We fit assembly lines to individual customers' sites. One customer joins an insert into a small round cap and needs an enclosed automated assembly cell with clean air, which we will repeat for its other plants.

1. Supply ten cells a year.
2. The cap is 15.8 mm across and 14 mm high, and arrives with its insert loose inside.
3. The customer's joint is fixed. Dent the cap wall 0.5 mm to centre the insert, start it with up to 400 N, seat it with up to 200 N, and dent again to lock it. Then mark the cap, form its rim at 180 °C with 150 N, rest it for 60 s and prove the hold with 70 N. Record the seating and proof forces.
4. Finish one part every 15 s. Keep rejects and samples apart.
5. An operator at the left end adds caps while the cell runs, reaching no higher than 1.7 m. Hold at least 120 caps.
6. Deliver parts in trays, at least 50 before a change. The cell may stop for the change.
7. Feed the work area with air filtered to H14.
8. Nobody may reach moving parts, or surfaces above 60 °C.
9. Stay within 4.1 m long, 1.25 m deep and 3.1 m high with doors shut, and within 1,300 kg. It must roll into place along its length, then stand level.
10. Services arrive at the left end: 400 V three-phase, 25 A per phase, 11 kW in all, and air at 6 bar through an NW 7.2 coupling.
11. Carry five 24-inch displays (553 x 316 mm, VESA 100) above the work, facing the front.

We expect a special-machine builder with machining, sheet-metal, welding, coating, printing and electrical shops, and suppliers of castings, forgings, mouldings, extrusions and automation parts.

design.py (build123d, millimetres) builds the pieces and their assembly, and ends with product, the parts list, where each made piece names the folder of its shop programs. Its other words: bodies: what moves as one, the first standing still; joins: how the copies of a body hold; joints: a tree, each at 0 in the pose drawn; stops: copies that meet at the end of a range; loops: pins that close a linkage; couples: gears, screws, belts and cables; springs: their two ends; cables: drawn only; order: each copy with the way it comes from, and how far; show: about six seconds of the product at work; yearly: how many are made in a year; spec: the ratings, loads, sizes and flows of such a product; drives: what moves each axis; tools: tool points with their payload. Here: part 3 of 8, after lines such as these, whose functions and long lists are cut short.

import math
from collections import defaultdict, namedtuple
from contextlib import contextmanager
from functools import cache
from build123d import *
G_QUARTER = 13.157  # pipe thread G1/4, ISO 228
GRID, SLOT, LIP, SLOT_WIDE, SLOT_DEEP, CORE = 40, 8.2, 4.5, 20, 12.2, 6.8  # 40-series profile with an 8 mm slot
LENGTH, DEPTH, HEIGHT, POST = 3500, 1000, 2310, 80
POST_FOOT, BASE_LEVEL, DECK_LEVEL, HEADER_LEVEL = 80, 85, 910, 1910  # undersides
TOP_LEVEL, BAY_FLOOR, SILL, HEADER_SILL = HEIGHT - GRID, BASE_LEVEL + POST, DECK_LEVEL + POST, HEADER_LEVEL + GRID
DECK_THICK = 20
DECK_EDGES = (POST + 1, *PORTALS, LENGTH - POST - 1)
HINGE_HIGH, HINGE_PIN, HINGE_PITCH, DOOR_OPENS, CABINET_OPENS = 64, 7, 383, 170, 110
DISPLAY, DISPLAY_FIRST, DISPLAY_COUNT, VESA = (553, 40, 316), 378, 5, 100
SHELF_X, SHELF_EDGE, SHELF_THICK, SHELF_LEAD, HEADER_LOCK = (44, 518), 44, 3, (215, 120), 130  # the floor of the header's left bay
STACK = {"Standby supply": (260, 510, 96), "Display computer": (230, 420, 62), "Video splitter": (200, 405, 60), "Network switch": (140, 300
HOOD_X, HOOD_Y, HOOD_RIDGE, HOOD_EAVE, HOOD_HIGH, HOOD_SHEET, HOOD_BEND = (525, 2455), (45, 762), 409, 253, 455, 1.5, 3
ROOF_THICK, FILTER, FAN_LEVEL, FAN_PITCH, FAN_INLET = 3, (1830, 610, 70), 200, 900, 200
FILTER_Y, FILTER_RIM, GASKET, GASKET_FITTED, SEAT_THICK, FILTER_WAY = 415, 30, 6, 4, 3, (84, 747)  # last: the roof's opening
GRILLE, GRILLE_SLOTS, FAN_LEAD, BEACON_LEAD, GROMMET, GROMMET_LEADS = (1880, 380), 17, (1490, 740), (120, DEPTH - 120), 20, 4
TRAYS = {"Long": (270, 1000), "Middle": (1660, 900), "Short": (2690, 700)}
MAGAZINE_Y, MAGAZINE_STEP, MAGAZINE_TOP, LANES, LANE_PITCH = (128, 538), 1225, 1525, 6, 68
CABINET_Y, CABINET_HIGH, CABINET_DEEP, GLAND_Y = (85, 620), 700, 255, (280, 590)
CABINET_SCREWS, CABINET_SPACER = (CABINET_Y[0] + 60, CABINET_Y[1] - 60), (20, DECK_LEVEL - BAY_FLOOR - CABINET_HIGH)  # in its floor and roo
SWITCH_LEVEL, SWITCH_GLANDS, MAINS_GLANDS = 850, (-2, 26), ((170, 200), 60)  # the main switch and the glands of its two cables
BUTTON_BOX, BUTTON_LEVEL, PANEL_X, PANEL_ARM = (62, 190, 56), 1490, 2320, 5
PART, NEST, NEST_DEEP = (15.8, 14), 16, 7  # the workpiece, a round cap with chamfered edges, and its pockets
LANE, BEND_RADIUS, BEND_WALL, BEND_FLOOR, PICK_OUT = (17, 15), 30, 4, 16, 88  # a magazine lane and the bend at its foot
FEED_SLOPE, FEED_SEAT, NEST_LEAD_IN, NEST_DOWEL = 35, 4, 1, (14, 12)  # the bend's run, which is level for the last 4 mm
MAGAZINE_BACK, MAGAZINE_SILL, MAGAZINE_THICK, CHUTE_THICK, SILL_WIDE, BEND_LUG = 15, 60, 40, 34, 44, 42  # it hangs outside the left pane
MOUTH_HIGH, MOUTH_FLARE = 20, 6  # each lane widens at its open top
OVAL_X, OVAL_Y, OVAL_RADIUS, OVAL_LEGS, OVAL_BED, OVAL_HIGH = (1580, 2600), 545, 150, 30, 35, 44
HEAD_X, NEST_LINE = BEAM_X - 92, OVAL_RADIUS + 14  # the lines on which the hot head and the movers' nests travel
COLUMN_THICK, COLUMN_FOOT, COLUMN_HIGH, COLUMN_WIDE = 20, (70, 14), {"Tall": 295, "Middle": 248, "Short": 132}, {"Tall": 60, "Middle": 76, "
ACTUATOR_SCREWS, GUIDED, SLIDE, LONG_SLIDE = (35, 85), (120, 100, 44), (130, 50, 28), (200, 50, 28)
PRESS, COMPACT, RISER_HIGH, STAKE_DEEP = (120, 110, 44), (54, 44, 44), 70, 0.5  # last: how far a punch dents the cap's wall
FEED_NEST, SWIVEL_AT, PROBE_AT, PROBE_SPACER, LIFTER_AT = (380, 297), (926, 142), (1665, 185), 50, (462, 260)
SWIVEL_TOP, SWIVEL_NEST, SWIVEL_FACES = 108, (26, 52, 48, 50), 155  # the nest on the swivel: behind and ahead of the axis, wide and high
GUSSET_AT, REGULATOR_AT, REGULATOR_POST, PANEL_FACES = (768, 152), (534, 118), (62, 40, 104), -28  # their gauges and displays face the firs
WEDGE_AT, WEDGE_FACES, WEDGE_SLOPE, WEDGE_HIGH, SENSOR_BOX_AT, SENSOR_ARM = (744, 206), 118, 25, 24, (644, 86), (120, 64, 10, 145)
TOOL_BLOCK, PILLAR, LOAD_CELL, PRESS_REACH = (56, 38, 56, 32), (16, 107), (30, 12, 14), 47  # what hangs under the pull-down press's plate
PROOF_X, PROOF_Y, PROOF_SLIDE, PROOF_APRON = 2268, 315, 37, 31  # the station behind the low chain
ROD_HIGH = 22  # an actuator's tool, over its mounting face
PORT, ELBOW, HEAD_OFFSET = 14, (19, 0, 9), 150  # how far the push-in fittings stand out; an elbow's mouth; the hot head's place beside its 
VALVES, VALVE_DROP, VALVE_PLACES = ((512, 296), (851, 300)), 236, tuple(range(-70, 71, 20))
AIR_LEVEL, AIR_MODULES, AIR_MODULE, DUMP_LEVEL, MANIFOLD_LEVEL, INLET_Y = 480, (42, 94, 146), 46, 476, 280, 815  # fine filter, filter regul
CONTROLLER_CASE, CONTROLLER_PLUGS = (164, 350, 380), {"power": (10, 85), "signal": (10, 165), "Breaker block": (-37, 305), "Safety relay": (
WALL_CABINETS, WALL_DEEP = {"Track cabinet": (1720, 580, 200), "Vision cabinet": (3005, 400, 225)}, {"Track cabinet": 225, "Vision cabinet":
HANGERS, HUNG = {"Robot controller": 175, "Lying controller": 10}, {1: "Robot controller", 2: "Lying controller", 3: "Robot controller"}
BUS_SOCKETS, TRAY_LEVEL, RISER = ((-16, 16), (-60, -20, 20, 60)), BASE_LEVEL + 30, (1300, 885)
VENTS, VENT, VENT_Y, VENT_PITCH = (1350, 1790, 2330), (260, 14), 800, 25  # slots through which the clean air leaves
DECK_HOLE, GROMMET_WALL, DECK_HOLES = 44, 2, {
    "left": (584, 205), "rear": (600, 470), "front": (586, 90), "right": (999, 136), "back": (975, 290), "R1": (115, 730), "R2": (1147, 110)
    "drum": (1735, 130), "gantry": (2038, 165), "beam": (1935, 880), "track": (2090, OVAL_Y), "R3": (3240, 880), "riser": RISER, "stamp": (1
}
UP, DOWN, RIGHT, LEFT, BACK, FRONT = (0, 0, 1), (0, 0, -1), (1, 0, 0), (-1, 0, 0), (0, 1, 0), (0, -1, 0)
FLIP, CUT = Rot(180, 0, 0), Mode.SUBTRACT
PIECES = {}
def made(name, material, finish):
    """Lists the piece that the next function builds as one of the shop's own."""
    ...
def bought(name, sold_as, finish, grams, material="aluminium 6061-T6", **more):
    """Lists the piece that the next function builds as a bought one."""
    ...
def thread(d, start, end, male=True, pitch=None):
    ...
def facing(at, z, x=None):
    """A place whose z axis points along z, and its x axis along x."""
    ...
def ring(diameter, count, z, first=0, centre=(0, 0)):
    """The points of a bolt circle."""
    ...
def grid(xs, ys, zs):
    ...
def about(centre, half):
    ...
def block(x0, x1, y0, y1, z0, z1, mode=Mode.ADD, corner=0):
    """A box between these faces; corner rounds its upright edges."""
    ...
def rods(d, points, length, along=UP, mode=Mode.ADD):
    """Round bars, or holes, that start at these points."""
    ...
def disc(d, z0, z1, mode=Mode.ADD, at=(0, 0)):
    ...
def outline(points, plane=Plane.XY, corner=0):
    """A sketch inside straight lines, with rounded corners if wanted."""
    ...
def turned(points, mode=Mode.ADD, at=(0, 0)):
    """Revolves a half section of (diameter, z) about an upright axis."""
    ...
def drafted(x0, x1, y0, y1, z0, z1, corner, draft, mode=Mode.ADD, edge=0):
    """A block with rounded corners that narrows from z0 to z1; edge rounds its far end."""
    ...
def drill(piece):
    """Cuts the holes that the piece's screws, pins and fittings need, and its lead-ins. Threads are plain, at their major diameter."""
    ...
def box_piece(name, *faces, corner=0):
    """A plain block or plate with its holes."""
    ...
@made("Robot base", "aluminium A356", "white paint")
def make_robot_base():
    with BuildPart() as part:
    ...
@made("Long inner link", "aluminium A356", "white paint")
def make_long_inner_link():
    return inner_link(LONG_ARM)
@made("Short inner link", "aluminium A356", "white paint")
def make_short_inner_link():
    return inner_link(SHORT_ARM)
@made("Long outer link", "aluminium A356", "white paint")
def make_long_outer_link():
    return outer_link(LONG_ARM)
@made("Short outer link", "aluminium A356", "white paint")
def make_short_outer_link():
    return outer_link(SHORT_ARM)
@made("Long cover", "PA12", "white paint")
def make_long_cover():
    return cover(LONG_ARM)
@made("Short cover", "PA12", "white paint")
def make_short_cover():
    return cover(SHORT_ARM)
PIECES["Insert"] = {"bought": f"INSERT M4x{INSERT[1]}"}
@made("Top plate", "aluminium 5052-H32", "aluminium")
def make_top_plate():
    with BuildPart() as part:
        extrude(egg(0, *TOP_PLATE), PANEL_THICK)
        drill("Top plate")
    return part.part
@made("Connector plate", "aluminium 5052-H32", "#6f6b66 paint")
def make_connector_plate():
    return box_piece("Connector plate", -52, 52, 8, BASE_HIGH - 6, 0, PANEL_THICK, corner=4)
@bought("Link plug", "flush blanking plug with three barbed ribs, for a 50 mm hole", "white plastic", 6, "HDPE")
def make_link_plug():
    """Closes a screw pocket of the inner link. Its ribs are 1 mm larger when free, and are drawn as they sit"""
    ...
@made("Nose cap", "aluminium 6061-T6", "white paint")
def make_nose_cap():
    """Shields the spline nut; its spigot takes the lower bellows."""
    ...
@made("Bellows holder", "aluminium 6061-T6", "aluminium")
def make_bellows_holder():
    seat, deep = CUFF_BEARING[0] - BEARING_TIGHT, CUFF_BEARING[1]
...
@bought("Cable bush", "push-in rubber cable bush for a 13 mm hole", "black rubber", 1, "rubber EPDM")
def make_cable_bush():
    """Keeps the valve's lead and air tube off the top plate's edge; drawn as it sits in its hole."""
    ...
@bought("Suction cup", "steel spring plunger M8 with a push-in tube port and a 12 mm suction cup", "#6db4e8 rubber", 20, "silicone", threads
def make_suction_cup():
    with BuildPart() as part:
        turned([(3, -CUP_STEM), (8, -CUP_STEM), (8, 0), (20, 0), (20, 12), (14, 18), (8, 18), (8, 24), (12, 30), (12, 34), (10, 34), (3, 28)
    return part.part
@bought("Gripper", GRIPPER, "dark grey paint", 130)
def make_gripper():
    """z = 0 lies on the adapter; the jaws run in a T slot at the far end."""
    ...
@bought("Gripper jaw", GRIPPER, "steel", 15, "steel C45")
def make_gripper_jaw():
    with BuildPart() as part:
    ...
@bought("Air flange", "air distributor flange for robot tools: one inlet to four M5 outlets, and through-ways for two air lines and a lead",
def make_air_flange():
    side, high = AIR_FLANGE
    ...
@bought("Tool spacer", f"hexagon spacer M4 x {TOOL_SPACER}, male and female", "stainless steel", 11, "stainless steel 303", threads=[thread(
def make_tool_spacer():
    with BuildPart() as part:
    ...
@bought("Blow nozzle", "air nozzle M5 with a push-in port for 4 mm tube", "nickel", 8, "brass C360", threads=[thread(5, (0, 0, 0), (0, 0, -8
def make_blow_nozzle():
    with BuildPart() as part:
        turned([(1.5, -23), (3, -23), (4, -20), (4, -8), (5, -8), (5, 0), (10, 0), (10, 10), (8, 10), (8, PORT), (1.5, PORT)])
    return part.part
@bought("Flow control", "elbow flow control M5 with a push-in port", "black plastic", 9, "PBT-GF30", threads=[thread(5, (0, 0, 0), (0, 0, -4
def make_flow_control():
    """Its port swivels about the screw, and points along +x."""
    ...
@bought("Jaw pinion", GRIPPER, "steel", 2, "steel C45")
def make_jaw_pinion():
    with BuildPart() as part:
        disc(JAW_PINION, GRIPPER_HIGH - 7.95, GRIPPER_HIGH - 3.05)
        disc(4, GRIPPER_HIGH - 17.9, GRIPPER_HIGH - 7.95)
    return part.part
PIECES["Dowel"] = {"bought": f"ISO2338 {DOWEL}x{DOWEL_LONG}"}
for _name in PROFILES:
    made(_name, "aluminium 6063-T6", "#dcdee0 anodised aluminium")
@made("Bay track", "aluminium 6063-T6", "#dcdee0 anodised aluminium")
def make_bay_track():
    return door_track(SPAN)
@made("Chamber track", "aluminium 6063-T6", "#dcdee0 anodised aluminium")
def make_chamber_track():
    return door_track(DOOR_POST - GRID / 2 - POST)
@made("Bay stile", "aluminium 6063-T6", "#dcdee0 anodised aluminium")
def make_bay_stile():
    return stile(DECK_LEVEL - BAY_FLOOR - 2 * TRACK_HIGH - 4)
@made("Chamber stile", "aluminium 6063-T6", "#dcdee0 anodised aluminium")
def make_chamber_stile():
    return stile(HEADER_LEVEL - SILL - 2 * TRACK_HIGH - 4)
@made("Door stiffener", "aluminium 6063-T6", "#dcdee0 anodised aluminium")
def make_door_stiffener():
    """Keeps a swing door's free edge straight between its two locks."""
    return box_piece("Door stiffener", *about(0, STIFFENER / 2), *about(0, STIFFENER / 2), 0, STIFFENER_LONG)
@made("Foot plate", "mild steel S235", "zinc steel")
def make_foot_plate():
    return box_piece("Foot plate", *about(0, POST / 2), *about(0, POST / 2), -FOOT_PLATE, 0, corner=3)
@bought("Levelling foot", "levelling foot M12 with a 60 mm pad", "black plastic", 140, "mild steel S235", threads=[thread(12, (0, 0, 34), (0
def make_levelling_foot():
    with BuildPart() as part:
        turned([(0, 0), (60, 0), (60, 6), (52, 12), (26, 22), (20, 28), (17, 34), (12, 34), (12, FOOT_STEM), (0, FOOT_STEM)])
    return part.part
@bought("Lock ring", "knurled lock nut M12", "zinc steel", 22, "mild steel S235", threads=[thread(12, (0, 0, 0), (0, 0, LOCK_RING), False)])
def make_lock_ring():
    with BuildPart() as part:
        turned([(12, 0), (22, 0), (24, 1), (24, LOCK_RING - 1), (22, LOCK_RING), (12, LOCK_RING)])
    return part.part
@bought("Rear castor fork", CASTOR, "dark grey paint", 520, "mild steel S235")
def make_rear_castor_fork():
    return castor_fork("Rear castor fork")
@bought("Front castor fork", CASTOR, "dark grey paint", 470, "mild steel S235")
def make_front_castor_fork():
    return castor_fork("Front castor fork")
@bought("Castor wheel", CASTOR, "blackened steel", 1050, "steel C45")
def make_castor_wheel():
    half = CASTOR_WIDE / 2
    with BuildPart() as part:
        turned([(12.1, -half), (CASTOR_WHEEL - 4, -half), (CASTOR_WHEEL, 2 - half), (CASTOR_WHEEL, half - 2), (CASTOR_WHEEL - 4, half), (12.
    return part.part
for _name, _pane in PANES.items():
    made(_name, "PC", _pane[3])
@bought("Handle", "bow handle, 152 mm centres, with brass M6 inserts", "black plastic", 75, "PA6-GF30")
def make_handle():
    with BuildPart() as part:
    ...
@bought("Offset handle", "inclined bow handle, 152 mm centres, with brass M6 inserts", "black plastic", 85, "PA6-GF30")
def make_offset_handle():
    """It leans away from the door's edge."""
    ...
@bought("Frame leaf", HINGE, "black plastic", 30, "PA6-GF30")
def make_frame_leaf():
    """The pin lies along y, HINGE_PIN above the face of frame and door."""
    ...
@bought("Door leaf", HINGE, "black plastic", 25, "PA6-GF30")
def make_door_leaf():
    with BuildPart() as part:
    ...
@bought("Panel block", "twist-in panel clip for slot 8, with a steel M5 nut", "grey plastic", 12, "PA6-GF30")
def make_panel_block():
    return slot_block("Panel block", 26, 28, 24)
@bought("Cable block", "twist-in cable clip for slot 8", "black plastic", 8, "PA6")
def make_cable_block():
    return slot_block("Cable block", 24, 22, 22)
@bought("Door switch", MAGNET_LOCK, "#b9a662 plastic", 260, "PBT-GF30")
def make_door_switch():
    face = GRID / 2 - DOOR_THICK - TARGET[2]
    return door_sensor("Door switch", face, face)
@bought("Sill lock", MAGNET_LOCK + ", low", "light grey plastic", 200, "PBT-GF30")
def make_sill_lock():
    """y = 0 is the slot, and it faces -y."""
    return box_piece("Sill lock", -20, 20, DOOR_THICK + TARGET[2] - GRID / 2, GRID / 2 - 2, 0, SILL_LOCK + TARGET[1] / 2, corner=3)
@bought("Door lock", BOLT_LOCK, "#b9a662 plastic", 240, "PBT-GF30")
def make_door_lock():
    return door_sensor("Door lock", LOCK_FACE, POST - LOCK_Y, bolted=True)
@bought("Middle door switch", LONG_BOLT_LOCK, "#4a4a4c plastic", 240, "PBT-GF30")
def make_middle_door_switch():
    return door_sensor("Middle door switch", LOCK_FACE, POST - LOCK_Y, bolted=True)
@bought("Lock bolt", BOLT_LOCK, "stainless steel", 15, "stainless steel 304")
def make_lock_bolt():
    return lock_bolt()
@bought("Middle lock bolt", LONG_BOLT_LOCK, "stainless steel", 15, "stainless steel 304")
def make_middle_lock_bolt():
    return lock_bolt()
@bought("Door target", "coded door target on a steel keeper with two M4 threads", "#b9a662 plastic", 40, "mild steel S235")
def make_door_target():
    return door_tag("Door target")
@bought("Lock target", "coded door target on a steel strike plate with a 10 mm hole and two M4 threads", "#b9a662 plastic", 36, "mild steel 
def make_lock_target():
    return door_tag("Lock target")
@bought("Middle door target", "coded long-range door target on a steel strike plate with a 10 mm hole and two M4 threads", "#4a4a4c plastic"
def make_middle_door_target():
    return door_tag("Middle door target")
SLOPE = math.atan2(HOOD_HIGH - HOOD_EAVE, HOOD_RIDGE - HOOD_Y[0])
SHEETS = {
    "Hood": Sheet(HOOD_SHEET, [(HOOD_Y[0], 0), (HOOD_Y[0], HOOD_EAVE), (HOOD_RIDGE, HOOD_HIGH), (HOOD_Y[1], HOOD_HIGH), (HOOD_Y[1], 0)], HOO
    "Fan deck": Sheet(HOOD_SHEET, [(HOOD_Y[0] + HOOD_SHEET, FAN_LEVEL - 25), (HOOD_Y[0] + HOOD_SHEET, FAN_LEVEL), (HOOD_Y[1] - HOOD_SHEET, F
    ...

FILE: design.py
def bent(name):
    """The sheet's section, rounded at each bend, drawn out along x."""
    thick, corners, wide, inside = SHEETS[name]
    points = [Vector(*p) for p in corners]
    normals = [Vector(-(b - a).Y, (b - a).X).normalized() for a, b in zip(points, points[1:])]
    mitres = [(a + b) / (1 + a.dot(b)) for a, b in zip([normals[0], *normals], [*normals, normals[-1]])]
    with BuildSketch(mode=Mode.PRIVATE) as section:
        add(outline([p + m * thick / 2 for p, m in zip(points, mitres)] + [p - m * thick / 2 for p, m in zip(points[::-1], mitres[::-1])]))
        for k in range(1, len(points) - 1):
            left = math.copysign(1, normals[k - 1].cross(normals[k]).Z)
            for side, radius in ((-left, inside + thick), (left, inside)):
                fillet(section.vertices().sort_by_distance(points[k] + mitres[k] * side * thick / 2)[0], radius)
    extrude(Plane.YZ * section.sketch, wide, RIGHT)


def bent_piece(name):
    with BuildPart() as part:
        bent(name)
        drill(name)
    return part.part


def slope_place():
    """The middle of the hood's sloping face, in the hood's frame; y runs uphill."""
    normal = Vector(0, -math.sin(SLOPE), math.cos(SLOPE))
    return facing(Vector(SHEETS["Hood"].wide / 2, (HOOD_Y[0] + HOOD_RIDGE) / 2, (HOOD_EAVE + HOOD_HIGH) / 2) + normal * HOOD_SHEET / 2, normal, RIGHT)


@made("Hood", "steel DC01", "#eceef0 paint")
def make_hood():
    with BuildPart() as part:
        bent("Hood")
        with BuildSketch(Plane(slope_place())):
            RectangleRounded(GRILLE[0] - 44, GRILLE[1] - 44, 6)
        extrude(amount=-HOOD_SHEET, mode=CUT)
        drill("Hood")
    return part.part


@made("Hood end", "steel DC01", "#eceef0 paint")
def make_hood_end():
    half = HOOD_SHEET / 2
    eave, ridge = half * math.tan((math.pi / 2 - SLOPE) / 2), half * math.tan(SLOPE / 2)
    with BuildPart() as part:
        with BuildSketch() as face:
            add(outline([(HOOD_Y[0] + half, 0), (HOOD_Y[1] - half, 0), (HOOD_Y[1] - half, HOOD_HIGH - half), (HOOD_RIDGE + ridge, HOOD_HIGH - half), (HOOD_Y[0] + half, HOOD_EAVE - eave)]))
            fillet(face.vertices().filter_by(lambda v: v.Y > 1), HOOD_BEND)
        extrude(amount=HOOD_SHEET)
        drill("Hood end")
    return part.part


@made("Fan deck", "steel DC01", "#eceef0 paint")
def make_fan_deck():
    with BuildPart() as part:
        bent("Fan deck")
        rods(FAN_INLET + 4, grid(about(SHEETS["Fan deck"].wide / 2, FAN_PITCH / 2), sum(HOOD_Y) / 2, FAN_LEVEL - 2), 4, mode=CUT)
        drill("Fan deck")
    return part.part


@made("Hood bracket", "aluminium 5052-H32", "aluminium")
def make_hood_bracket():
    return bent_piece("Hood bracket")


@made("Grille", "aluminium 5052-H32", "#a9acab paint")
def make_grille():
    bay, pitch = (GRILLE[0] - 44) / 4, (GRILLE[1] - 44) / GRILLE_SLOTS
    with BuildPart() as part:
        with BuildSketch():
            RectangleRounded(*GRILLE, 4)
            with GridLocations(bay, pitch, 4, GRILLE_SLOTS):
                Rectangle(bay - 6, 8, mode=CUT)
        extrude(amount=2)
        drill("Grille")
    return part.part


@bought("Prefilter", "G3 prefilter cassette 1832 x 332 x 16 in a flanged frame", "#6d706f felt", 2400)
def make_prefilter():
    """It drops into the hood from outside, and its flange lies under the grille."""
    with BuildPart() as part:
        block(*about(0, GRILLE[0] / 2 - 24), *about(0, GRILLE[1] / 2 - 24), -15, 0, corner=6)
        block(*about(0, GRILLE[0] / 2), *about(0, GRILLE[1] / 2), 0, 1, corner=4)
        drill("Prefilter")
    return part.part


CASSETTE = "H14 filter cassette 1830 x 610 x 70 in an aluminium frame with its foam gasket"


@bought("Main filter", CASSETTE, "white paper", 12000)
def make_main_filter():
    with BuildPart() as part:
        block(*about(0, FILTER[0] / 2), *about(0, FILTER[1] / 2), 0, FILTER[2])
        for z in (0, FILTER[2] - 4):
            block(*about(0, FILTER[0] / 2 - 25), *about(0, FILTER[1] / 2 - 25), z, z + 4, CUT)
    return part.part


@bought("Filter gasket", CASSETTE, "dark grey foam", 100, "foam")
def make_filter_gasket():
    """Drawn free; the clamps squeeze it by a third."""
    with BuildPart() as part:
        block(*about(0, FILTER[0] / 2 - 5), *about(0, FILTER[1] / 2 - 5), FILTER[2], FILTER[2] + GASKET)
        block(*about(0, FILTER[0] / 2 - 20), *about(0, FILTER[1] / 2 - 20), FILTER[2], FILTER[2] + GASKET, CUT)
    return part.part


@made("Filter seat", "steel DC01", "#eceef0 paint")
def make_filter_seat():
    """The frame in the hood against which the main filter is clamped from below."""
    wide = SHEETS["Hood"].wide
    with BuildPart() as part:
        block(HOOD_SHEET, wide - HOOD_SHEET, HOOD_Y[0] + HOOD_SHEET / 2, HOOD_Y[1] - HOOD_SHEET / 2, 0, SEAT_THICK)
        block(*about(wide / 2, FILTER[0] / 2 - FILTER_RIM), *about(FILTER_Y, FILTER[1] / 2 - FILTER_RIM), 0, SEAT_THICK, CUT, 10)
        drill("Filter seat")
    return part.part


@made("Filter guide", "steel DC01", "#eceef0 paint")
def make_filter_guide():
    return bent_piece("Filter guide")


@made("Filter clamp", "stainless steel 304", "stainless steel")
def make_filter_clamp():
    return bent_piece("Filter clamp")


FAN = "EC radial fan with its motor, 250 mm, 230 V 70 W"


@bought("Fan motor", FAN, "black paint", 1900)
def make_fan_motor():
    """With its inlet ring, finger guard and struts; z = 0 lies under the fan deck."""
    with BuildPart() as part:
        block(-150, 150, -150, 150, -6, 0, corner=12)
        disc(FAN_INLET, -6, 0, CUT)
        with Locations(*grid(tuple(range(-90, 91, 10)), 0, -2)):
            Box(2, FAN_INLET + 10, 2)
        rods(10, grid((-110, 110), (-110, 110), -112), 106)
        block(-120, 120, -120, 120, -116, -112, corner=10)
        disc(90, -112, -62)
        disc(12, -62, -52)
        drill("Fan motor")
    return part.part


@bought("Impeller", FAN, "black plastic", 900, "PA6-GF30")
def make_impeller():
    with BuildPart() as part:
        turned([(12.1, -61.8), (92, -61.8), (92, -100), (250, -100), (250, -96), (98, -96), (98, -52), (12.1, -52)])
        turned([(FAN_INLET, -12), (250, -12), (250, -8), (FAN_INLET, -8)])
        with BuildSketch(Plane.XY.offset(-96)):
            with PolarLocations(98, 7):
                Rectangle(60, 3, rotation=50)
        extrude(amount=84)
    return part.part


def roof(name, x0, x1):
    return box_piece(name, x0, x1, 0, DEPTH, 0, ROOF_THICK)


@made("Left roof", "aluminium 5052-H32", "#55585a paint")
def make_left_roof():
    return roof("Left roof", 0, HOOD_X[0] - 0.2)


@made("Right roof", "aluminium 5052-H32", "#b8bbbd paint")
def make_right_roof():
    return roof("Right roof", HOOD_X[1] + 0.2, LENGTH)


@made("Middle roof", "aluminium 5052-H32", "#b8bbbd paint")
def make_middle_roof():
    """The main filter is raised through it, and leaves by the header's right end."""
    with BuildPart() as part:
        add(roof("Middle roof", *HOOD_X))
        block(*about(sum(HOOD_X) / 2, FILTER[0] / 2 + 6), *FILTER_WAY, 0, ROOF_THICK, CUT, 10)
    return part.part


@made("Display carrier", "aluminium 5052-H32", "aluminium")
def make_display_carrier():
    """It is also the web that makes one deep beam of the header's two front rails."""
    return bent_piece("Display carrier")


@made("Panel arm", "aluminium 5052-H32", "aluminium")
def make_panel_arm():
    return bent_piece("Panel arm")


@made("Left fascia", "aluminium 5052-H32", "#dfe2e3 paint")
def make_left_fascia():
    return box_piece("Left fascia", 0, DISPLAY_FIRST - POST - 3, 0, DISPLAY[2], 0, 3)


@made("Right fascia", "aluminium 5052-H32", "#dfe2e3 paint")
def make_right_fascia():
    return box_piece("Right fascia", 0, LENGTH - POST - DISPLAY_FIRST - DISPLAY_COUNT * DISPLAY[0] - 3, 0, DISPLAY[2], 0, 3)


@made("Service panel", "aluminium 5052-H32", "#dfe2e3 paint")
def make_service_panel():
    return box_piece("Service panel", 0, DEPTH - POST - CABINET_Y[1] - 4, 0, 305, 0, 3)


# ================================================================ bought equipment of the enclosure
def screen(name, wide, high, thick, bezel):
    """Its face lies on z = 0, its VESA 100 face on z = -thick."""
    with BuildPart() as part:
        block(*about(0, wide / 2), *about(0, high / 2), -14, 0, corner=bezel / 2)
        drafted(*about(0, wide * 0.4), *about(0, high * 0.4), -14, -thick, 20, 25)
        block(*about(0, wide / 2 - bezel), *about(0, high / 2 - bezel), -1.5, 0, CUT)
        drill(name)
    return part.part


@bought("Display", "24-inch display, 230 V 20 W, VESA 100", "#242424 plastic", 3300, "ABS")
def make_display():
    return screen("Display", DISPLAY[0] - 1.5, DISPLAY[2], DISPLAY[1], 4)


TOUCH_PANEL = "15-inch touch panel, 24 V 25 W, VESA 100"


@bought("Touch panel", TOUCH_PANEL, "#26374f plastic", 2800, "ABS")
def make_touch_panel():
    return screen("Touch panel", 340, 280, 40, 24)


@bought("Touch glass", TOUCH_PANEL, "black plastic", 300, "PC")
def make_touch_glass():
    return box_piece("Touch glass", -146, 146, -116, 116, -1.5, -0.5)


@made("Header shelf", "aluminium 5052-H32", "white paint")
def make_header_shelf():
    """Parts the header's left bay from the chamber. It lies on three rails, and is notched round the corner posts."""
    with BuildPart() as part:
        bent("Header shelf")
        for x in (0, SHEETS["Header shelf"].wide):
            block(*about(x, POST + 2 - SHELF_EDGE), SHELF_X[1] - POST - 2, SHELF_X[1], 0, SHELF_THICK, CUT, 3)
        drill("Header shelf")
    return part.part


def stack_sockets(name):
    """In the unit's rear end."""
    deep, long, high = STACK[name]
    return grid(tuple(range(26, deep - 20, 22)), long, high / 2)


def stacked_unit(name):
    """A case on a plinth, with vents toward the door and a lug on the far side."""
    deep, long, high = STACK[name]
    with BuildPart() as part:
        block(0, deep, 0, long, 4, high, corner=14)
        fillet(part.edges().group_by(Axis.Z)[-1], high / 8)
        block(8, deep + 16, 12, long - 12, 0, 4, corner=6)
        for y in range(long - 110, long - 30, 12):
            block(0, 2, y, y + 5, high / 4 + 2, 3 * high / 4, CUT)
        rods(8, grid(0, (40, 62), high / 2), 2, LEFT)
        rods(13, stack_sockets(name), 6, BACK)
        drill(name)
    return part.part


@bought("Standby supply", "24 V buffer supply with capacitors, 120 W, stackable case", "#ebe9e4 paint", 3600)
def make_standby_supply():
    return stacked_unit("Standby supply")


@bought("Display computer", "fanless computer, 24 V 40 W, stackable case", "#e2e1de paint", 2200)
def make_display_computer():
    return stacked_unit("Display computer")


@bought("Video splitter", "video wall controller with five outputs, 24 V 15 W, stackable case", "#e2e1de paint", 1500)
def make_video_splitter():
    return stacked_unit("Video splitter")


@bought("Network switch", "network switch, 24 V 5 W, stackable case", "#d6d5d2 paint", 700)
def make_network_switch():
    return stacked_unit("Network switch")


BEACON = "LED beacon with sounder, 24 V 5 W, on an M8 stud"


@bought("Beacon", BEACON, "white plastic", 220, "PC", threads=[thread(8, (0, 0, 0), (0, 0, -16))])
def make_beacon():
    with BuildPart() as part:
        turned([(0, -16), (8, -16), (8, 0), (96, 0), (96, 50), (93, 52), (96, 54), (96, 86), (90, 94), (76, 97), (0, 97)])
    return part.part


@bought("Beacon lens", BEACON, "#d9781c plastic", 40, "PC")
def make_beacon_lens():
    with BuildPart() as part:
        turned([(0, 97), (76, 97), (76, 108), (68, 118), (40, 121), (0, 121)])
    return part.part


STATION = "push-button station, 24 V, with a two-channel emergency stop and four 22 mm buttons"
BUTTONS = {"Stop button": 68, "Red button": 32, "Green button": 0, "Pink button": -32, "Blue button": -64}


@bought("Button box", STATION, "white plastic", 150, "PC")
def make_button_box():
    wide, high, deep = BUTTON_BOX
    with BuildPart() as part:
        block(*about(0, wide / 2), *about(0, high / 2), 0, deep / 2, corner=4)
        block(*about(0, wide / 2 - 3), *about(0, high / 2 - 3), 4, deep, CUT, 2)
        drill("Button box")
    return part.part


@bought("Button lid", STATION, "#353a42 plastic", 160, "PC")
def make_button_lid():
    wide, high, deep = BUTTON_BOX
    with BuildPart() as part:
        block(*about(0, wide / 2), *about(0, high / 2), deep / 2, deep, corner=4)
        fillet(part.edges().group_by(Axis.Z)[-1], 3)
    return part.part


@bought("Stop collar ring", STATION, "yellow plastic", 10, "PC")
def make_stop_collar_ring():
    with BuildPart() as part:
        turned([(0, 0), (36, 0), (32, 14), (0, 14)])
    return part.part


@bought("Stop button", STATION, "#e0262c plastic", 25, "PC")
def make_stop_button():
    with BuildPart() as part:
        turned([(0, 14), (24, 14), (24, 26), (40, 28), (40, 36), (28, 42), (0, 43)])
    return part.part


def push_button():
    with BuildPart() as part:
        turned([(0, 0), (29, 0), (29, 9), (24, 11), (22, 16), (0, 17)])
    return part.part


@bought("Red button", STATION, "#d0121c plastic", 15, "PC")
def make_red_button():
    return push_button()


@bought("Green button", STATION, "#129a6c plastic", 15, "PC")
def make_green_button():
    return push_button()


@bought("Pink button", STATION, "#e8707a plastic", 15, "PC")
def make_pink_button():
    return push_button()


@bought("Blue button", STATION, "#8d9fcb plastic", 15, "PC")
def make_blue_button():
    return push_button()


CABINET = "steel control cabinet 535 x 700 x 255 with its door and earth strap, two hinges, two locks, clamping cable entry and 400 V 32 A inlet"
CABINET_PIN, CABINET_HINGES = (-12, CABINET_Y[1]), (70, CABINET_HIGH - 100)


@bought("Cabinet", CABINET, "#d9dbd8 paint", 17000, "steel DC01")
def make_cabinet():
    with BuildPart() as part:
        block(4, CABINET_DEEP, *CABINET_Y, 0, CABINET_HIGH)
        block(4, CABINET_DEEP - 8, CABINET_Y[0] + 2, CABINET_Y[1] - 2, 2, CABINET_HIGH - 2, CUT)
        block(CABINET_DEEP - 9, CABINET_DEEP, *GLAND_Y, 20, 100, CUT)  # the brush strip for the cables
        rods(56, [(110, CABINET_Y[1], 120)], 60, BACK)  # the mains inlet
        glands = grid(MAINS_GLANDS[0], CABINET_Y[1] - 2, MAINS_GLANDS[1])
        rods(24, glands, 24, BACK)
        rods(12, glands, 24, BACK, CUT)
        for z in CABINET_HINGES:  # strap, knuckle, pin and the door's stop
            block(CABINET_PIN[0], 14, CABINET_Y[1], CABINET_Y[1] + 1.8, z, z + 16)
            disc(10, z, z + 16, at=CABINET_PIN)
            disc(5, z, z + 32, at=CABINET_PIN)
            extrude(Pos(*CABINET_PIN, z) * Rot(0, 0, -CABINET_OPENS) * outline([(0, 0), (-3, 0), (-3, -12), (0, -12)]), 16, UP)
        drill("Cabinet")
    return part.part


@bought("Cabinet door", CABINET, "#dfe1e0 paint", 5000, "steel DC01")
def make_cabinet_door():
    with BuildPart() as part:
        block(-12, 4, CABINET_Y[0], CABINET_Y[1] - 0.2, 2, CABINET_HIGH)
        fillet(part.faces().sort_by(Axis.X)[0].edges(), 3)
        block(-10, 4, CABINET_Y[0] + 2, CABINET_Y[1] - 2, 4, CABINET_HIGH - 2, CUT)
        for z in CABINET_HINGES:
            disc(10.4, z - 0.2, z + 16, CUT, CABINET_PIN)
            disc(10, z + 16, z + 32, at=CABINET_PIN)
            disc(5.1, z, z + 32, CUT, CABINET_PIN)
        for z in (95, CABINET_HIGH - 100):
            block(-18, -12, CABINET_Y[0] + 30, CABINET_Y[0] + 60, z - 20, z + 20)
            rods(14, [(-18, CABINET_Y[0] + 45, z)], 4, RIGHT, CUT)
        rods(8, grid(-12, CABINET_Y[1] - 150, (120, 380, 570)), 2, LEFT)
    return part.part


@bought("Cabinet spacer", f"spacer sleeve {CABINET_SPACER[0]} x {CABINET_SPACER[1]} for M6", "aluminium", 34)
def make_cabinet_spacer():
    """Through it the cabinet's roof is screwed to the rail above."""
    with BuildPart() as part:
        disc(CABINET_SPACER[0], 0, CABINET_SPACER[1])
        drill("Cabinet spacer")
    return part.part


@bought("Earth lug", "ring lug M6 with a toothed lock washer", "zinc steel", 4, "copper")
def make_earth_lug():
    with BuildPart() as part:
        disc(12, 0, 2)
        block(0, 24, -3.5, 3.5, 0, 2)
        block(12, 24, -3.5, 3.5, 0, 7, corner=1)
        drill("Earth lug")
    return part.part


@bought("Earth bar", "earth bar with four screw terminals, 16 mm2", "brass", 180, "brass C360")
def make_earth_bar():
    with BuildPart() as part:
        block(-10, 10, -70, 70, 0, 5)
        block(-10, 10, -44, 44, 5, 16)
        drill("Earth bar")
    return part.part


@bought("Main switch", "lockable main switch in its box with two cable glands, three poles, 400 V 32 A", "#d8c35a plastic", 350, "PC")
def make_main_switch():
    """x = 0 is the line of its two lugs."""
    middle = sum(SWITCH_GLANDS) / 2
    with BuildPart() as part:
        block(-12, 12, -68, 68, 0, 5, corner=4)
        block(*about(middle, 32), -50, 50, 0, 55, corner=6)
        disc(50, 55, 61, at=(middle, 0))
        block(*about(middle, 6), -28, 28, 61, 80, corner=4)
        rods(22, grid(SWITCH_GLANDS, -50, 34), 5, FRONT)
        drill("Main switch")
    return part.part


@bought("Grommet", "sealing grommet for two 6 mm cables, for a 20 mm hole in 3 mm sheet", "black rubber", 2, "rubber EPDM")
def make_grommet():
    """No unfiltered air gets past it into the chamber."""
    with BuildPart() as part:
        turned([(0, -3), (19, -3), (21.4, -1), (21.4, 0), (GROMMET, 0), (GROMMET, ROOF_THICK), (25, ROOF_THICK), (24, ROOF_THICK + 2), (0, ROOF_THICK + 2)])
        rods(6, grid(about(0, GROMMET_LEADS), 0, -3), ROOF_THICK + 5, mode=CUT)
    return part.part


@bought("Deck grommet", "push-in rubber cable bush for a 44 mm hole", "light grey rubber", 5, "rubber EPDM")
def make_deck_grommet():
    """Drawn as it sits in its hole."""
    inside = DECK_HOLE - 2 * GROMMET_WALL
    with BuildPart() as part:
        turned([(inside, 1 - DECK_THICK), (DECK_HOLE - 1, 1 - DECK_THICK), (DECK_HOLE + 0.04, 3 - DECK_THICK), (DECK_HOLE + 0.04, 0), (DECK_HOLE + 4, 0), (DECK_HOLE + 3, 2), (inside + 1, 2), (inside, 1)])
    return part.part


def rail_module(name, wide, high, deep):
    """Cabinet gear with two fixing lugs."""
    with BuildPart() as part:
        block(*about(0, wide / 2), *about(0, high / 2 + 14), 0, 4)
        block(*about(0, wide / 2), *about(0, high / 2), 4, deep - 20)
        block(*about(0, wide / 2), *about(0, high / 4), deep - 20, deep)
        drill(name)
    return part.part


GEAR = {"Breaker block": (110, 90, 75), "Contactor pair": (90, 100, 110), "Safety relay": (68, 100, 115), "Power supply": (88, 135, 132), "Logic controller": (220, 100, 80)}


@bought("Breaker block", "circuit breakers and fuses with a residual-current breaker and earth terminals, 400 V 25 A", "light grey plastic", 900, "PA6 V0")
def make_breaker_block():
    return rail_module("Breaker block", *GEAR["Breaker block"])


@bought("Contactor pair", "two safety contactors, 400 V 25 A, 24 V coils", "dark grey plastic", 1000, "PA6 V0")
def make_contactor_pair():
    return rail_module("Contactor pair", *GEAR["Contactor pair"])


@bought("Safety relay", "two-channel safety controller, 24 V 5 W", "yellow plastic", 400, "PA6 V0")
def make_safety_relay():
    return rail_module("Safety relay", *GEAR["Safety relay"])


@bought("Power supply", "power supply 230 V to 24 V, 20 A, with an electronic circuit breaker of 1 to 10 A on each output", "aluminium", 1300)
def make_power_supply():
    return rail_module("Power supply", *GEAR["Power supply"])


@bought("Logic controller", "logic controller with 24 V inputs and outputs, 15 W", "light grey plastic", 900, "PA6 V0")
def make_logic_controller():
    return rail_module("Logic controller", *GEAR["Logic controller"])


def wall_cabinet(name, opens_rear=False):
    """It stands by two feet on the rear base rail, and two lugs hold its top to the rail above."""
    (_, wide, low), deep = WALL_CABINETS[name], WALL_DEEP[name]
    with BuildPart() as part:
        block(0, wide, -deep, 0, low, 860)
        block(6, wide - 6, -deep - 3, -deep, low + 6, 854)
        block(1, wide - 1, -deep - 15, -deep - 3, low + 1, 859, corner=3)
        if opens_rear:
            block(2, wide - 2, 0, 15, low + 2, 858)
        door, out = (15, BACK) if opens_rear else (-deep - 15, FRONT)
        for z in (low + 82, 780):  # quarter-turn locks, and hinges
            block(28, 60, *sorted((door, door + 4 * out[1])), z - 20, z + 20)
            rods(22, [(44, door, z)], 8, out)
            rods(14, [(44, door + 3 * out[1], z)], 5, out, CUT)
            rods(12, [(wide, door - 5 * out[1], z - 30)], 60)
        rods(8, grid(0, (-deep + 14, -100), (low + 40, low + 190, low + 340)), 2, LEFT)
        for x in about(wide / 2, wide / 2 - 80):
            block(x - 20, x + 20, -4, 0, low, DECK_LEVEL + 32)
            block(x - 20, x + 20, 0, 36, BAY_FLOOR, BAY_FLOOR + 5)
            for side in (x - 20, x + 16):
                extrude(outline([(0, BAY_FLOOR), (36, BAY_FLOOR), (36, BAY_FLOOR + 12), (0, low + 1), (-60, low + 1), (0, BAY_FLOOR + 16)], Plane.YZ.offset(side)), 4, RIGHT)
        for z0, z1 in ((low + 30, low + 120), (low + 220, low + 350)):  # louvred vents
            block(-5, 0, -70, -12, z0 - 8, z1 + 4)
            for z in range(z0, z1, 10):
                block(-5, 3, -64, -18, z, z + 6, CUT)
        drill(name)
    return part.part


@bought("Track cabinet", "drive cabinet with the track's 48 V 20 A supply, the dial drives and their encoder batteries, 230 V 2.1 kW", "#c9cbc8 paint", 38000, "steel DC01")
def make_track_cabinet():
    return wall_cabinet("Track cabinet")


@bought("Vision cabinet", "cabinet with the vision processor and the heater's controller, 230 V 400 W", "#c9cbc8 paint", 26000, "steel DC01")
def make_vision_cabinet():
    return wall_cabinet("Vision cabinet", opens_rear=True)


CONTROLLER = "robot controller with four servo drives, two-channel safe torque off and field bus, 230 V 2.5 kVA"


def controller_case(name):
    """The middle of the case's top as it stands upright, from the deck's underside. The second robot's lies on its side, out of the way."""
    wide, _, high = CONTROLLER_CASE
    return Pos(0, 0, -HANGERS[name]) * (Pos(-high / 2, 0, -wide / 2) * Rot(0, -90, 0) if name == "Lying controller" else Location())


def controller_screws(name):
    return CONTROLLER_CASE[2 if name == "Lying controller" else 0] / 2 + 14


def controller(name):
    """z = 0 lies under the deck; its plugs face -y."""
    (wide, deep, high), span = CONTROLLER_CASE, controller_screws(name)
    with BuildPart() as case:
        block(*about(0, wide / 2), *about(0, deep / 2), -high, 0)
        block(*about(0, wide / 2 - 8), -deep / 2, 3 - deep / 2, 10 - high, -10, CUT)
        for x in about(0, wide / 2):
            block(*about(x, 1), *about(40 - deep / 2, 0.75), -high, 0, CUT)  # the seam of its cover
            for y in range(70, 150, 14):
                block(*about(x, 2), y, y + 6, 50 - high, 170 - high, CUT)
            rods(8, grid(x - 2, 24 - deep / 2, (-30, -high / 2, 30 - high)), 4, RIGHT)
    with BuildPart() as part:
        add(controller_case(name) * case.part)
        for x in about(0, span - 17.5):
            block(*about(x, 1.5), -120, 60 if name == "Lying controller" else 120, -HANGERS[name], 0)
        block(*about(0, span + 12), -120, 120, -4, 0)
        drill(name)
    return part.part


@bought("Robot controller", CONTROLLER, "#b5b7b6 paint", 8600, "steel DC01")
def make_robot_controller():
    return controller("Robot controller")


@bought("Lying controller", CONTROLLER, "#b5b7b6 paint", 8000, "steel DC01")
def make_lying_controller():
    return controller("Lying controller")


@bought("Controller face", CONTROLLER, "#55585c paint", 400, "steel DC01")
def make_controller_face():
    """Round plugs for the robot's power and signals, a row of ports, the status display, the terminal block, and the fan behind its guard."""
    wide, deep, high = CONTROLLER_CASE
    face = 1 - deep / 2
    with BuildPart() as part:
        block(*about(0, wide / 2 - 8), face, face + 2, 10 - high, -10)
        for x, drop in (CONTROLLER_PLUGS["power"], CONTROLLER_PLUGS["signal"]):
            block(*about(x, 22), face - 4, face, *about(-drop, 22))
            rods(34, [(x, face, -drop)], 24, FRONT)
            rods(22, [(x, face, -drop)], 38, FRONT)
        for drop in (70, 120, 170):
            block(-58, -42, face - 9, face, *about(-drop, 19))
            rods(6, grid(-50, face - 9, about(-drop, 14)), 4, FRONT)
            block(48, 62, face - 3, face, *about(-drop, 8))
        block(-30, 40, face - 2, face, -44, -24)
        block(-50, -25, face - 26, face, -325, -225)
        rods(76, [(28, face, -290)], 6, FRONT)
        for z in range(-318, -261, 8):
            block(-10, 66, face - 6, face - 2, z - 2, z + 2, CUT)
        rods(7, grid((-66, 66), face, (-18, 18 - high)), 2, FRONT)
    return part.part


VALVE_TERMINAL = "valve terminal with eight places for 5/2 solenoid valves and vacuum ejectors, and regulators with gauges on the valves that set a force, 24 V 10 W, on its hanger"


@bought("Valve terminal", VALVE_TERMINAL, "#2a2a2c plastic", 2300, "PA6-GF30")
def make_valve_terminal():
    with BuildPart() as part:
        block(-90, 90, -30, 30, -5, 0)
        block(-70, 70, 10, 16, 100 - VALVE_DROP, -5)
        block(-90, 90, -24, 16, -VALVE_DROP, 110 - VALVE_DROP)
        for x in VALVE_PLACES:
            block(x - 8, x + 8, -55, -24, 8 - VALVE_DROP, 102 - VALVE_DROP)
            block(x - 6, x + 6, -61, -55, 12 - VALVE_DROP, 40 - VALVE_DROP)
        rods(6, grid(VALVE_PLACES, -55, 52 - VALVE_DROP), 3, FRONT)
        rods(11, grid(VALVE_PLACES, (-14, 6), -VALVE_DROP), PORT, DOWN)
        drill("Valve terminal")
    return part.part


@bought("Force regulator", VALVE_TERMINAL, "aluminium", 60)
def make_force_regulator():
    """It sits on its valve, and is set through the bay doors."""
    low = 102 - VALVE_DROP
    with BuildPart() as part:
        block(-8, 8, -52, -24, low, low + 40)
        rods(14, [(0, -38, low + 40)], 18)
        rods(14, [(0, -52, low + 24)], 6, FRONT)
    return part.part


@bought("Bus box", "field bus box with eight M12 sockets for safe inputs and outputs, 24 V 3 W", "#d8d6cf plastic", 420, "PA6-GF30")
def make_bus_box():
    with BuildPart() as part:
        block(-32, 32, -110, 110, 0, 6, corner=5)
        block(-32, 32, -88, 88, 6, 42, corner=4)
        rods(14, grid(*BUS_SOCKETS, 42), 16)
        drill("Bus box")
    return part.part


@bought("Prop plug", "heavy-duty connector: surface housing with two lugs, and a hood with a locking lever and a side gland", "#2b2b2d paint", 280)
def make_prop_plug():
    with BuildPart() as part:
        block(-14, 14, -58, 58, 0, 5, corner=4)
        block(-16, 16, -38, 38, 5, 30, corner=4)
        extrude(outline([(-36, 30), (36, 30), (36, 58), (20, 74), (-36, 74)], Plane.YZ), 14, both=True)
        for x in about(0, 16.5):
            block(*about(x, 2.5), -6, 6, 18, 48)
        rods(20, [(0, -36, 56)], 6, FRONT)
        drill("Prop plug")
    return part.part


def gauge_case(x, y, z):
    """A pressure gauge of 30 mm that looks along -x."""
    rods(14, [(x, y, z)], 4, LEFT)
    rods(30, [(x - 4, y, z)], GAUGE_FACE - 1, LEFT)
    rods(26, [(x - GAUGE_FACE, y, z)], 3, LEFT, CUT)


def gauge_face():
    with BuildPart() as part:
        rods(26, [(-GAUGE_FACE, 0, 0)], 2, LEFT)
        rods(4, [(-GAUGE_FACE, 0, 0)], 3, LEFT)
        block(-GAUGE_FACE - 3, -GAUGE_FACE, -0.6, 0.6, 0, 10)
    return part.part


GAUGE_FACE, REGULATOR_GAUGE, AIR_GAUGE = 15, (-20, 0, 25), (-20, 0, AIR_MODULES[1])
AIR_UNIT = "air preparation unit G1/4: shut-off valve, filter regulator with gauge, fine filter"


@bought("Air unit", AIR_UNIT, "#8f8c84 paint", 950)
def make_air_unit():
    """z = 0 lies on the post; y points up."""
    half = AIR_MODULE / 2
    with BuildPart() as part:
        block(-18, 18, -25, 114, 0, 5, corner=3)
        block(-16, 16, -16, 16, 5, AIR_MODULES[-1], corner=4)
        for z in AIR_MODULES:
            block(-20, 20, -25, 25, z - half, z + half, corner=4)
        rods(34, [(0, 25, AIR_MODULES[1])], 50, BACK)
        rods(24, [(0, 25, AIR_MODULES[2])], 16, BACK)
        block(-5, 5, 41, 56, *about(AIR_MODULES[2], 20), corner=2)
        rods(14, [(0, 25, AIR_MODULES[0])], PORT, BACK)
        rods(20, [(0, 0, AIR_MODULES[-1] + half)], PORT)
        gauge_case(*AIR_GAUGE)
        drill("Air unit")
    return part.part


@bought("Air gauge", AIR_UNIT, "white plastic", 2, "PC")
def make_air_gauge():
    return gauge_face()


@bought("Bowl guard", AIR_UNIT, "#7d776c paint", 110)
def make_bowl_guard():
    """The level of the condensate shows in its slots."""
    with BuildPart() as part:
        turned([(0, 0), (40, 0), (40, 14), (38, 16), (38, 72), (32, 72), (32, 10), (0, 10)])
        for x, y, _ in ring(36, 4, 0):
            block(*about(x, 4), *about(y, 4), 24, 62, CUT)
    return part.part


@bought("Filter bowl", AIR_UNIT, "#e6e6e8 plastic", 45, "PC")
def make_filter_bowl():
    with BuildPart() as part:
        turned([(0, 10), (32, 10), (32, 90), (24, 100), (12, 102), (12, 108), (16, 108), (16, 118), (7, 118), (7, 124), (0, 124)])
    return part.part


@bought("Dump valve", "soft-start and dump valve G1/4 with push-in ports and a port for a pressure switch, 24 V 3 W", "#8b8577 paint", 420)
def make_dump_valve():
    with BuildPart() as part:
        block(-12, 12, -108, 54, 0, 5, corner=3)
        block(-22, 16, -32, 32, 5, 52, corner=4)
        block(-14, 10, -8, 28, 52, 76, corner=3)  # the coil
        rods(16, [(4, -32, 42)], 56, FRONT)  # the silencer
        rods(14, [(-13, -32, 28)], PORT, FRONT)
        rods(14, [(-2, -20, 52)], PORT)
        rods(8, grid(-22, (-20, 20), (16, 42)), 2, LEFT)
        drill("Dump valve")
    return part.part


@bought("Pressure switch", "pressure switch 1 to 10 bar, G1/4, with its plug", "#77726a plastic", 70, "PA6-GF30", threads=[thread(G_QUARTER, (0, 0, 0), (0, 0, -10))])
def make_pressure_switch():
    with BuildPart() as part:
        turned([(0, -10), (G_QUARTER, -10), (G_QUARTER, 0), (17, 0), (17, 12), (27, 14), (27, 38), (0, 38)])
        block(-10, 10, -10, 10, 38, 58, corner=3)
        disc(7, 58, 61)
    return part.part


MANIFOLD_PORTS = [(36, y, z) for y, zs in ((30, (16, 32, 48)), (12, (22, 44))) for z in zs]


@bought("Air manifold", "air distributor G1/4 with five push-in outlets: two open ones of 8 mm, and three of 6 mm behind a non-return valve", "#232325 anodised aluminium", 330)
def make_air_manifold():
    """The dump valve empties the valve terminals through the open outlets; the others keep the robots' grippers shut."""
    with BuildPart() as part:
        block(-12, 12, -60, 74, 0, 5, corner=3)
        block(-16, 14, -40, 40, 5, 58, corner=5)
        block(0, 36, 2, 40, 5, 58, corner=3)
        rods(12, MANIFOLD_PORTS, PORT, RIGHT)
        rods(14, [(-6, 40, 30)], PORT, BACK)
        drill("Air manifold")
    return part.part


@bought("Air inlet", "quick coupling plug NW 7.2 on a foot, with an angled tail for a 14 mm hose", "zinc steel", 160, "mild steel S235")
def make_air_inlet():
    with BuildPart() as part:
        block(-14, 14, -36, 36, 0, 5, corner=4)
        block(-12, 12, -12, 12, 5, 62, corner=4)
        rods(18, [(0, 12, 50)], 8, BACK)
        rods(18, [(-12, 0, 30)], 6, LEFT)
        rods(10, [(-18, 0, 30)], 18, LEFT)
        drill("Air inlet")
    return part.part


def wire_tray(name, long):
    """Mesh of 4 mm wire, 100 wide and 60 high, with two fixing tabs on y = 0."""
    with BuildPart() as part:
        rods(4, [(0, y, z) for y, z in ((8, 58), (8, 30), (30, 5), (82, 5), (104, 30), (104, 58))], long, RIGHT)
        ribs = [10 + (long - 20) * k / (long // 100) for k in range(long // 100 + 1)]
        rods(4, grid(ribs, (5, 107), 1), 58)
        rods(3.9, grid(ribs, 4, 2), 104, BACK)
        for x in (ribs[1], ribs[-2]):
            block(x - 6, x + 34, 0, 4, -22, 34)
        drill(name)
    return part.part


@bought("Long cable tray", "wire-mesh cable tray 100 x 60, 1000 long", "#55534f steel", 900, "mild steel S235")
def make_long_cable_tray():
    return wire_tray("Long cable tray", TRAYS["Long"][1])


@bought("Middle cable tray", "wire-mesh cable tray 100 x 60, 900 long", "#55534f steel", 820, "mild steel S235")
def make_middle_cable_tray():
    return wire_tray("Middle cable tray", TRAYS["Middle"][1])


@bought("Short cable tray", "wire-mesh cable tray 100 x 60, 700 long", "#55534f steel", 660, "mild steel S235")
def make_short_cable_tray():
    return wire_tray("Short cable tray", TRAYS["Short"][1])

# ================================================================ deck and magazine
def deck(name, k):
    x0, x1 = DECK_EDGES[k:k + 2]
    with BuildPart() as part:
        block(x0 + 0.25, x1 - 0.25, GRID, DEPTH - GRID, 0, DECK_THICK)
        for x in [x for x in VENTS if x0 < x < x1]:
            with BuildSketch():
                with Locations((x, VENT_Y)), GridLocations(0, VENT_PITCH, 1, 5):
                    SlotOverall(*VENT)
            extrude(amount=DECK_THICK, mode=CUT)
        drill(name)
    return part.part


@made("Left deck", "aluminium 6061-T6", "aluminium")
def make_left_deck():
    return deck("Left deck", 0)


@made("Middle deck", "aluminium 6061-T6", "aluminium")
def make_middle_deck():
    return deck("Middle deck", 1)


@made("Right deck", "aluminium 6061-T6", "aluminium")
def make_right_deck():
    return deck("Right deck", 2)


MAGAZINE_WIDE = MAGAZINE_Y[1] - MAGAZINE_Y[0]
LANE_PLACES = [MAGAZINE_WIDE / 2 + LANE_PITCH * (k - (LANES - 1) / 2) for k in range(LANES)]


BEND_WIDE, BEND_MIDDLE = LANE[0] + 2 * BEND_WALL, BEND_RADIUS + LANE[1] / 2


def bend_reach(turn):
    """From the corner of two straight runs to the ends of the arc between them."""
    return BEND_MIDDLE * math.tan(math.radians(turn / 2))


FEED_FOOT = (PICK_OUT - FEED_SEAT - bend_reach(FEED_SLOPE), BEND_FLOOR + LANE[1] / 2)  # the two corners of the feed's middle line
FEED_KNEE = (-LANE[1] / 2, FEED_FOOT[1] + (FEED_FOOT[0] + LANE[1] / 2) * math.tan(math.radians(FEED_SLOPE)))
BEND_HIGH = math.ceil(FEED_KNEE[1] + bend_reach(90 - FEED_SLOPE)) + 1


def channel(corners, wide, deep, mode=Mode.ADD):
    """A rectangle swept along (x, z) corners with rounded bends; it starts upright."""
    with BuildLine(Plane.XZ, mode=Mode.PRIVATE) as path:
        FilletPolyline(*corners, radius=BEND_MIDDLE)
    with BuildSketch(Plane.XY.offset(corners[0][1]), mode=Mode.PRIVATE) as section:
        with Locations((corners[0][0], 0)):
            Rectangle(deep, wide)
    sweep(section.sketch, path.wire(), mode=mode)


def lane_plate(name, high, thick, windows=()):
    """Lies on its outer face; the lanes are open toward the back plate. It has sight slots (from, to, wide), or pockets for the bends."""
    with BuildPart() as part:
        block(0, MAGAZINE_WIDE, 0, high, -thick, 0)
        for x in LANE_PLACES:
            block(*about(x, LANE[0] / 2), -1, high + 1, -LANE[1], 0, CUT)
            for start, end, wide in windows:
                with BuildSketch():
                    with Locations((x, (start + end) / 2)):
                        SlotOverall(end - start, wide, rotation=90)
                extrude(amount=-thick, mode=CUT)
            if windows:
                half = [(LANE[0] / 2, high - MOUTH_HIGH), (LANE[0] / 2 + MOUTH_FLARE, high)]
                extrude(outline([(x + u, v) for u, v in half] + [(x - u, v) for u, v in half[::-1]]), LANE[1], DOWN, mode=CUT)
            else:
                block(*about(x, BEND_WIDE / 2 + 6), -10, BEND_HIGH + 0.5, -LANE[1] - BEND_WALL - 0.5, 0, CUT, 6)
        drill(name)
    return part.part


@made("Magazine", "aluminium 6061-T6", "#d5d7da anodised aluminium")
def make_magazine():
    high = MAGAZINE_TOP - MAGAZINE_STEP
    return lane_plate("Magazine", high, MAGAZINE_THICK, [(62, 172, 12), (180, high - MOUTH_HIGH, 13)])


@made("Magazine chute", "aluminium 6061-T6", "#d5d7da anodised aluminium")
def make_magazine_chute():
    return lane_plate("Magazine chute", MAGAZINE_STEP - SILL - MAGAZINE_SILL, CHUTE_THICK)


@made("Magazine back", "aluminium 6061-T6", "#8f9194 anodised aluminium")
def make_magazine_back():
    """The bends pass through its windows."""
    with BuildPart() as part:
        block(0, MAGAZINE_WIDE, 20, MAGAZINE_TOP - SILL, 0, MAGAZINE_BACK)
        for x in LANE_PLACES:
            block(*about(x, BEND_WIDE / 2 + 4), MAGAZINE_SILL - 0.5, MAGAZINE_SILL + BEND_HIGH + 0.5, 0, MAGAZINE_BACK, CUT, 5.5)
        drill("Magazine back")
    return part.part


@made("Magazine sill", "aluminium 6061-T6", "aluminium")
def make_magazine_sill():
    return box_piece("Magazine sill", 0, MAGAZINE_WIDE, 0, MAGAZINE_SILL, 0, SILL_WIDE)


@made("Feed bend", "PA12", "white plastic")
def make_feed_bend():
    """A lane's parts slide down it, and the foremost lies flat in the V of its open end for the first robot."""
    (wide, deep), back, end = LANE, -LANE[1] - BEND_WALL, PICK_OUT + 16
    corners, tip = [(FEED_KNEE[0], BEND_HIGH), FEED_KNEE, FEED_FOOT], PICK_OUT + PART[0] / math.sqrt(2)
    with BuildPart() as part:
        channel([*corners, (end, FEED_FOOT[1])], BEND_WIDE, deep + 2 * BEND_WALL)
        extrude(outline([(back, 0), (end, 0), (end, FEED_FOOT[1]), FEED_FOOT, FEED_KNEE, corners[0], (back, BEND_HIGH)], Plane.XZ), BEND_WIDE / 2, both=True)
        block(*about(BEND_LUG, 12), -24, 24, 0, 8, corner=4)
        channel([*corners, (PICK_OUT, FEED_FOOT[1])], wide, deep, CUT)
        half = [(PICK_OUT - wide / 2 - 1, wide / 2), (tip - wide / 2, wide / 2)]
        extrude(outline([*half, (tip, 0), *[(x, -y) for x, y in half[::-1]]], Plane.XY.offset(BEND_FLOOR)), 2 * deep, UP, mode=CUT)
        drill("Feed bend")
    return part.part


# ================================================================ stations
def column(kind):
    """Its working face lies on x = 0; the foot points back."""
    (foot, low), high = COLUMN_FOOT, COLUMN_HIGH[kind]
    with BuildPart() as part:
        with BuildSketch(Plane.XZ) as side:
            add(outline([(0, 0), (0, high), (-COLUMN_THICK, high), (-COLUMN_THICK, low), (-foot, low), (-foot, 0)]))
            fillet(side.vertices().sort_by_distance((-COLUMN_THICK, low, 0))[0], 11)
        extrude(amount=COLUMN_WIDE[kind] / 2, both=True)
        drill(f"{kind} column")
    return part.part


@made("Tall column", "aluminium 6061-T6", "#d9dde2 anodised aluminium")
def make_tall_column():
    return column("Tall")


@made("Middle column", "aluminium 6061-T6", "#d9dde2 anodised aluminium")
def make_middle_column():
    return column("Middle")


@made("Short column", "aluminium 6061-T6", "#d9dde2 anodised aluminium")
def make_short_column():
    return column("Short")


@made("Gusset", "aluminium 6061-T6", "#e4e4e4 anodised aluminium")
def make_gusset():
    with BuildPart() as part:
        extrude(outline([(0, 0), (88, 0), (88, 42), (42, 100), (0, 100)], Plane.XZ), 64, BACK)
        block(0, 88, -20, 0, 0, 10)
        drill("Gusset")
    return part.part


@made("Regulator post", "aluminium 6061-T6", "#e4e4e4 anodised aluminium")
def make_regulator_post():
    wide, deep, high = REGULATOR_POST
    with BuildPart() as part:
        with BuildSketch(Plane.YZ) as side:
            add(outline([(deep / 2, 0), (deep / 2, high), (-deep / 2, high), (-deep / 2, 10), (-deep / 2 - 26, 10), (-deep / 2 - 26, 0)]))
            fillet(side.vertices().sort_by_distance((-deep / 2, 10, 0))[0], 9)
        extrude(amount=wide / 2, both=True)
        drill("Regulator post")
    return part.part


@made("Sensor wedge", "aluminium 6061-T6", "#6d6f72 anodised aluminium")
def make_sensor_wedge():
    rise = 22 * math.tan(math.radians(WEDGE_SLOPE))
    with BuildPart() as part:
        extrude(outline([(-22, 0), (22, 0), (22, WEDGE_HIGH + rise), (-22, WEDGE_HIGH - rise)], Plane.XZ), 32, both=True)
        drill("Sensor wedge")
    return part.part


@made("Riser", "aluminium 6061-T6", "#1f1f21 anodised aluminium")
def make_riser():
    with BuildPart() as part:
        block(-24, COMPACT[0] - 4, -28, 28, 0, 12)
        block(0, COMPACT[0] - 4, -28, 28, 12, RISER_HIGH)
        drill("Riser")
    return part.part


PUNCH_LONG = 30


@made("Punch", "stainless steel 420", "stainless steel")
def make_punch():
    """It is tightened with a tommy bar."""
    long = PUNCH_LONG
    with BuildPart() as part:
        turned([(0, -9), (5, -9), (6, -8.5), (6, -2), (4.6, -2), (4.6, 0), (14, 0), (14, long - 12), (10, long - 10), (10, long - 0.5), (9, long), (0, long)])
        drill("Punch")
    return part.part

PIECES["Punch"]["threads"] = [thread(6, (0, 0, -2), (0, 0, -9))]


@made("Press plate", "aluminium 6061-T6", "#aab0ba anodised aluminium")
def make_press_plate():
    with BuildPart() as part:
        block(-22, 60, -46, 46, 0, 10, corner=4)
        block(-24, 62, -50, 50, 10, 22, corner=4)
        for x in (15, 29):
            block(x - 3.5, x + 3.5, -51, 51, 20, 22, CUT)
        drill("Press plate")
    return part.part


@bought("Pillar", f"precision shaft {PILLAR[0]} x {PILLAR[1]}, both ends tapped M6", "chrome", 160, "stainless steel 303")
def make_pillar():
    with BuildPart() as part:
        disc(PILLAR[0], 0, PILLAR[1])
        drill("Pillar")
    return part.part


@made("Tool block", "aluminium 6061-T6", "#8e98a8 anodised aluminium")
def make_tool_block():
    """It carries the load cell under x = y = 0, and the chain's moving end on its back."""
    wide, front, back, high = TOOL_BLOCK
    return box_piece("Tool block", 22 - wide, 22, -front, back, 0, high, corner=3)


@bought("Load cell", "press load cell 500 N with amplifier, an M6 stud and a hardened pressing pin, 24 V", "#7a2a35 anodised aluminium", 45, "stainless steel 420", threads=[thread(6, (0, 0, 0), (0, 0, -8))])
def make_load_cell():
    across, high, pin = LOAD_CELL
    with BuildPart() as part:
        turned([(0, -8), (6, -8), (6, 0), (across, 0), (across, high), (10, high), (10, high + pin - 0.5), (9, high + pin), (0, high + pin)])
    return part.part


PROOF_REACH, PROOF_BOSS = OVAL_Y - NEST_LINE - PROOF_Y + ROD_HIGH, 20


@made("Proof arm", "aluminium 6061-T6", "#3a3c40 anodised aluminium")
def make_proof_arm():
    """Reaches from its slide over the track; the chain's moving end is screwed to its apron."""
    end, boss, apron = -PROOF_REACH - 16, 16 - PROOF_REACH, PROOF_APRON - 10
    with BuildPart() as part:
        block(end, PROOF_APRON, -34, 34, 0, 14)
        block(end, boss, -34, 34, -PROOF_BOSS, 0)
        block(apron, PROOF_APRON, -34, 34, -60, 0)
        drill("Proof arm")
    return part.part


@made("Chain foot", "aluminium 6061-T6", "#1f1f21 anodised aluminium")
def make_chain_foot():
    """The standing end of a chain is screwed to its face y = 0."""
    return box_piece("Chain foot", -34, 34, 0, 18, 0, 24)


@made("Swivel nest", "aluminium 6061-T6", "#a4a7ad anodised aluminium")
def make_swivel_nest():
    """Vacuum holds the part in its pocket."""
    behind, ahead, wide, high = SWIVEL_NEST
    with BuildPart() as part:
        block(-behind, ahead, -wide / 2, wide / 2, 0, high, corner=5)
        disc(NEST, high - NEST_DEEP, high, CUT)
        drill("Swivel nest")
    return part.part


@bought("Vacuum filter", "screw-in vacuum filter M10 x 1 with an M5 port", "#2f3a58 plastic", 35, "PA6-GF30", threads=[thread(10, (0, 0, 0), (0, 0, -8))])
def make_vacuum_filter():
    with BuildPart() as part:
        turned([(4, -8), (10, -8), (10, 0), (44, 0), (44, 22), (38, 28), (0, 28), (0, 4), (4, 4)])
        block(19, 23, -12, 12, 0, 28, CUT)
        drill("Vacuum filter")
    return part.part


@made("Probe spacer", "aluminium 6061-T6", "aluminium")
def make_probe_spacer():
    return box_piece("Probe spacer", 15, SLIDE[0], -25, 25, 0, PROBE_SPACER)
